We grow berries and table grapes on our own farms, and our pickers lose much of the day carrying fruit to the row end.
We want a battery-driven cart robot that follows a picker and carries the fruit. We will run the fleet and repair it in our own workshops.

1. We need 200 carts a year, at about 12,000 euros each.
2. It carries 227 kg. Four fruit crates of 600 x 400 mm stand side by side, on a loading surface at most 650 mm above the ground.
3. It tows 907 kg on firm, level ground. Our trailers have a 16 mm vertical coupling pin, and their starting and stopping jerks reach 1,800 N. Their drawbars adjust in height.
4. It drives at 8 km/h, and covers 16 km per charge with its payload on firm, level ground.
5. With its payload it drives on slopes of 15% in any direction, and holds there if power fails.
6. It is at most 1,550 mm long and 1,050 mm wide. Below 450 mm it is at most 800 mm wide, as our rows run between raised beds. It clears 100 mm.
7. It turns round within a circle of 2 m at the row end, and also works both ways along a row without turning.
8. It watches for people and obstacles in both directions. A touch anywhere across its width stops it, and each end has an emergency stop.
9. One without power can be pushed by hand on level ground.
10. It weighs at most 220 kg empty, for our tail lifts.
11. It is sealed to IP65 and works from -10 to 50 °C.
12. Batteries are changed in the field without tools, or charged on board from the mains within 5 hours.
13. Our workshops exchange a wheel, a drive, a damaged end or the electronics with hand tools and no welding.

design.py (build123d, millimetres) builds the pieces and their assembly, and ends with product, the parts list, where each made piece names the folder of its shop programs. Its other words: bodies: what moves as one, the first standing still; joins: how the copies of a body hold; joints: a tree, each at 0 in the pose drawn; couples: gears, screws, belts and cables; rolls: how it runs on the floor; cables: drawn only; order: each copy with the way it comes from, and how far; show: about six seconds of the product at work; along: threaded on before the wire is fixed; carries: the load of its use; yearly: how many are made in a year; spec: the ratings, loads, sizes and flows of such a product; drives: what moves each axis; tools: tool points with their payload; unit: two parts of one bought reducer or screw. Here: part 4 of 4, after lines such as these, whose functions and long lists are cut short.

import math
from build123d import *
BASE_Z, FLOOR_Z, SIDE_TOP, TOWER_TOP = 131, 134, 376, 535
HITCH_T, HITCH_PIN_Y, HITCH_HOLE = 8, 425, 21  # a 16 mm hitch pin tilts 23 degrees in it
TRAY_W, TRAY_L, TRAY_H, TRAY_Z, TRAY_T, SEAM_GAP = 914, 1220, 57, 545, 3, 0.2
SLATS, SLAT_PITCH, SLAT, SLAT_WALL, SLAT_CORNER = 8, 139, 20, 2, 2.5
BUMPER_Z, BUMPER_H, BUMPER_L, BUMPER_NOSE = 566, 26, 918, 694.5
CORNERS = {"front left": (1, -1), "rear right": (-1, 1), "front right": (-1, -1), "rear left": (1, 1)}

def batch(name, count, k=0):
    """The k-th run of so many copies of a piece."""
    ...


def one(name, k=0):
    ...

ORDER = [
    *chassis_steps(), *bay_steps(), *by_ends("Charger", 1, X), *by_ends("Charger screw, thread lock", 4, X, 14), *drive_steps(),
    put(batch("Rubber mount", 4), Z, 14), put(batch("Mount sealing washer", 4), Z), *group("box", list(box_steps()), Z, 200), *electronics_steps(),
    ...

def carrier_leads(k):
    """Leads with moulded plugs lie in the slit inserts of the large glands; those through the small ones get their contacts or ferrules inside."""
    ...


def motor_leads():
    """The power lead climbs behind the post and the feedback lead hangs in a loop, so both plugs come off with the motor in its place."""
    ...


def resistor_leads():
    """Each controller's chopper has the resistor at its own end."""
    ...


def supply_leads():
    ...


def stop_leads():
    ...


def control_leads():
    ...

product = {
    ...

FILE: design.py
    # 930 W at 3000 rpm is 2.96 N m and 41 A; through 25:1 at 80% that gives 59 N m at 120 rpm, and 2.24 m/s.
    # From rest the worm gives 55%, so the peak takes 8 N m and 111 A; the controllers allow it for 10 s, to turn on the spot.
    # A brake holds 62 N m at its wheel, and stops it with about 80, the worm's friction added.
    "drives": [{"joint": f"{name} wheel", "by": [one("Motor stator", k), one("Motor rotor", k)], "rated": 59, "peak": 110, "speed": 720, "brake": True} for k, name in enumerate(CORNERS)],
    "rolls": {"along": [0, -1, 0], "wheels": [[f"{name} wheel", one("Tyre", k)] for k, name in enumerate(CORNERS)]},
    "tools": [{"on": "Tray pan-1", "at": [0, 0, TRAY_Z + TRAY_T], "payload_kg": 227}],
    "carries": [{"on": batch("Slat", SLATS), "newtons": 2230}],
    # Traction rail, 25.6 V, 165 A at full power and about 30 A on the level: two 12.8 V 100 Ah batteries (250 A), each on its own plug (240 A), in series through the 250 A fuse;
    #   then isolator (300 A) and contactor (350 A) on 35 mm2, and on 25 mm2 to each dual controller. Minus returns through the bus in the fuse box.
    #   Each controller limits its draw to 100 A, so the rail never passes 200 A. Four motors at their peak draw 135 A from rest, and reach the limit at about 1 m/s.
    # Each motor (41 A, 111 A in its phases at peak) has a 3 x 6 mm2 lead, and a second for its encoder (5 V), its brake (24 V, 0.4 A) and its lever switch; both plug into the box's end wall.
    # Braking: when the batteries refuse charge (full, or under 0 C), each controller's chopper holds the rail at 30 V through its own 0.75 ohm resistor, 40 A on two leads of 4 mm2.
    #   The two take 2.4 kW; a stop with the trailer gives 2.0 kW and 3.3 kJ. They store 77 kJ between 50 and 110 C, which is 290 m down 15% with the payload;
    #   beyond that the controllers' heat model slows the cart to 0.6 m/s, at which the chassis carries the heat away.
    # Charging, 28.4 V, 2 x 13 A: each charger goes through a 20 A blade fuse to the battery side of the isolator. Its mains earth reaches the chassis
    #   through its four screws, whose tapped holes are masked from the powder. Both interlock contacts lie in the safety relay's supply, so the cart can't drive while plugged in.
    #   Below 5 C the chargers also feed the batteries' heaters, 2 x 100 W, and the cells take no charge until they are warm.
    # Control rail, 12 V, 12 A: the converter, fused behind the isolator and ahead of the contactor, feeds the computer (3.5 A) and the interface board (2 A).
    #   The computer feeds and reads the four cameras (USB), the screen (video and touch, USB-C) and the router (network), which has both antennas.
    #   The board switches four lamps and the fan, reads the two black buttons and the relay's state, feeds the relay, and shares CAN with controllers and computer.
    # Stop rail, 25.6 V, 2 A, from a 5 A fuse ahead of the contactor. Both stop buttons (two channels, in series on the board), both safety edges and the four lever switches
    #   (in series at its terminals) go to the safety relay, so the cart can't drive while any wheel is off its brake.
    #   Three outputs, each two contacts in series, are wired past the board and feed (1) the plus of all four brakes, (2) the controllers' torque-off inputs, (3) the contactor's coil.
    #   A controller only switches a brake's minus, so a rolling motor's own voltage can't hold it open. When the relay drops, the brakes close and the drives are cut twice.
    #   Either white button resets it, but only while the contactor's mirror contact shows the main contact open.
    # Backing off: one second after an edge alone has tripped it, the relay closes again on the board's BACK line, once and for 2 s, or for as long as the black button at the
    #   free end is held. Its direction outputs then bar travel toward the pressed edge and hold the controllers to 0.2 m/s; the other edge, stop buttons and levers stay live.
    # Release: with a stop button down, holding the black button at the free end (one contact to the relay, one through the board to BACK) closes output (4), which feeds both poles
    #   of the brakes alone. The cart can be pushed, and brakes when the button is let go. The freewheel levers are only for a cart without power, chocked or on level ground.
    "cables": [*supply_leads(), *motor_leads(), *resistor_leads(), *carrier_leads(0), *carrier_leads(1), *stop_leads(), *control_leads()],
    "order": ORDER,
    "show": [{"move": {"roll": 1200}, "seconds": 2}, {"light": True, "seconds": 0.6}, {"move": {"roll": 1700}, "seconds": 1.2}, {"move": {"roll": 0}, "seconds": 2.4}],
    # The watts are the four motors' output, and the hours are 16 km at full speed. IP65 holds for box, pods, batteries and drives;
    #   the bay is open, and its two plugs are only sheltered
    # It tows 907 kg on firm level ground: with its payload aboard that takes 650 of the rated 1326 N. The hitch's load is the snatch of starting and stopping that trailer.
    "spec": {"size": [BUMPER_L, 1389, None], "grams": 190000, "volts": 25.6, "watts": 3700, "ip": 65, "run_hours": 2, "use": "vehicle, outdoor", "celsius": [-10, 50],
             "loads": [{"on": "Hitch plate-1", "newtons": 1800, "way": [0, 1, 0], "at": [0, HITCH_PIN_Y + HITCH_HOLE / 2, FLOOR_Z - HITCH_T / 2]}]},
}
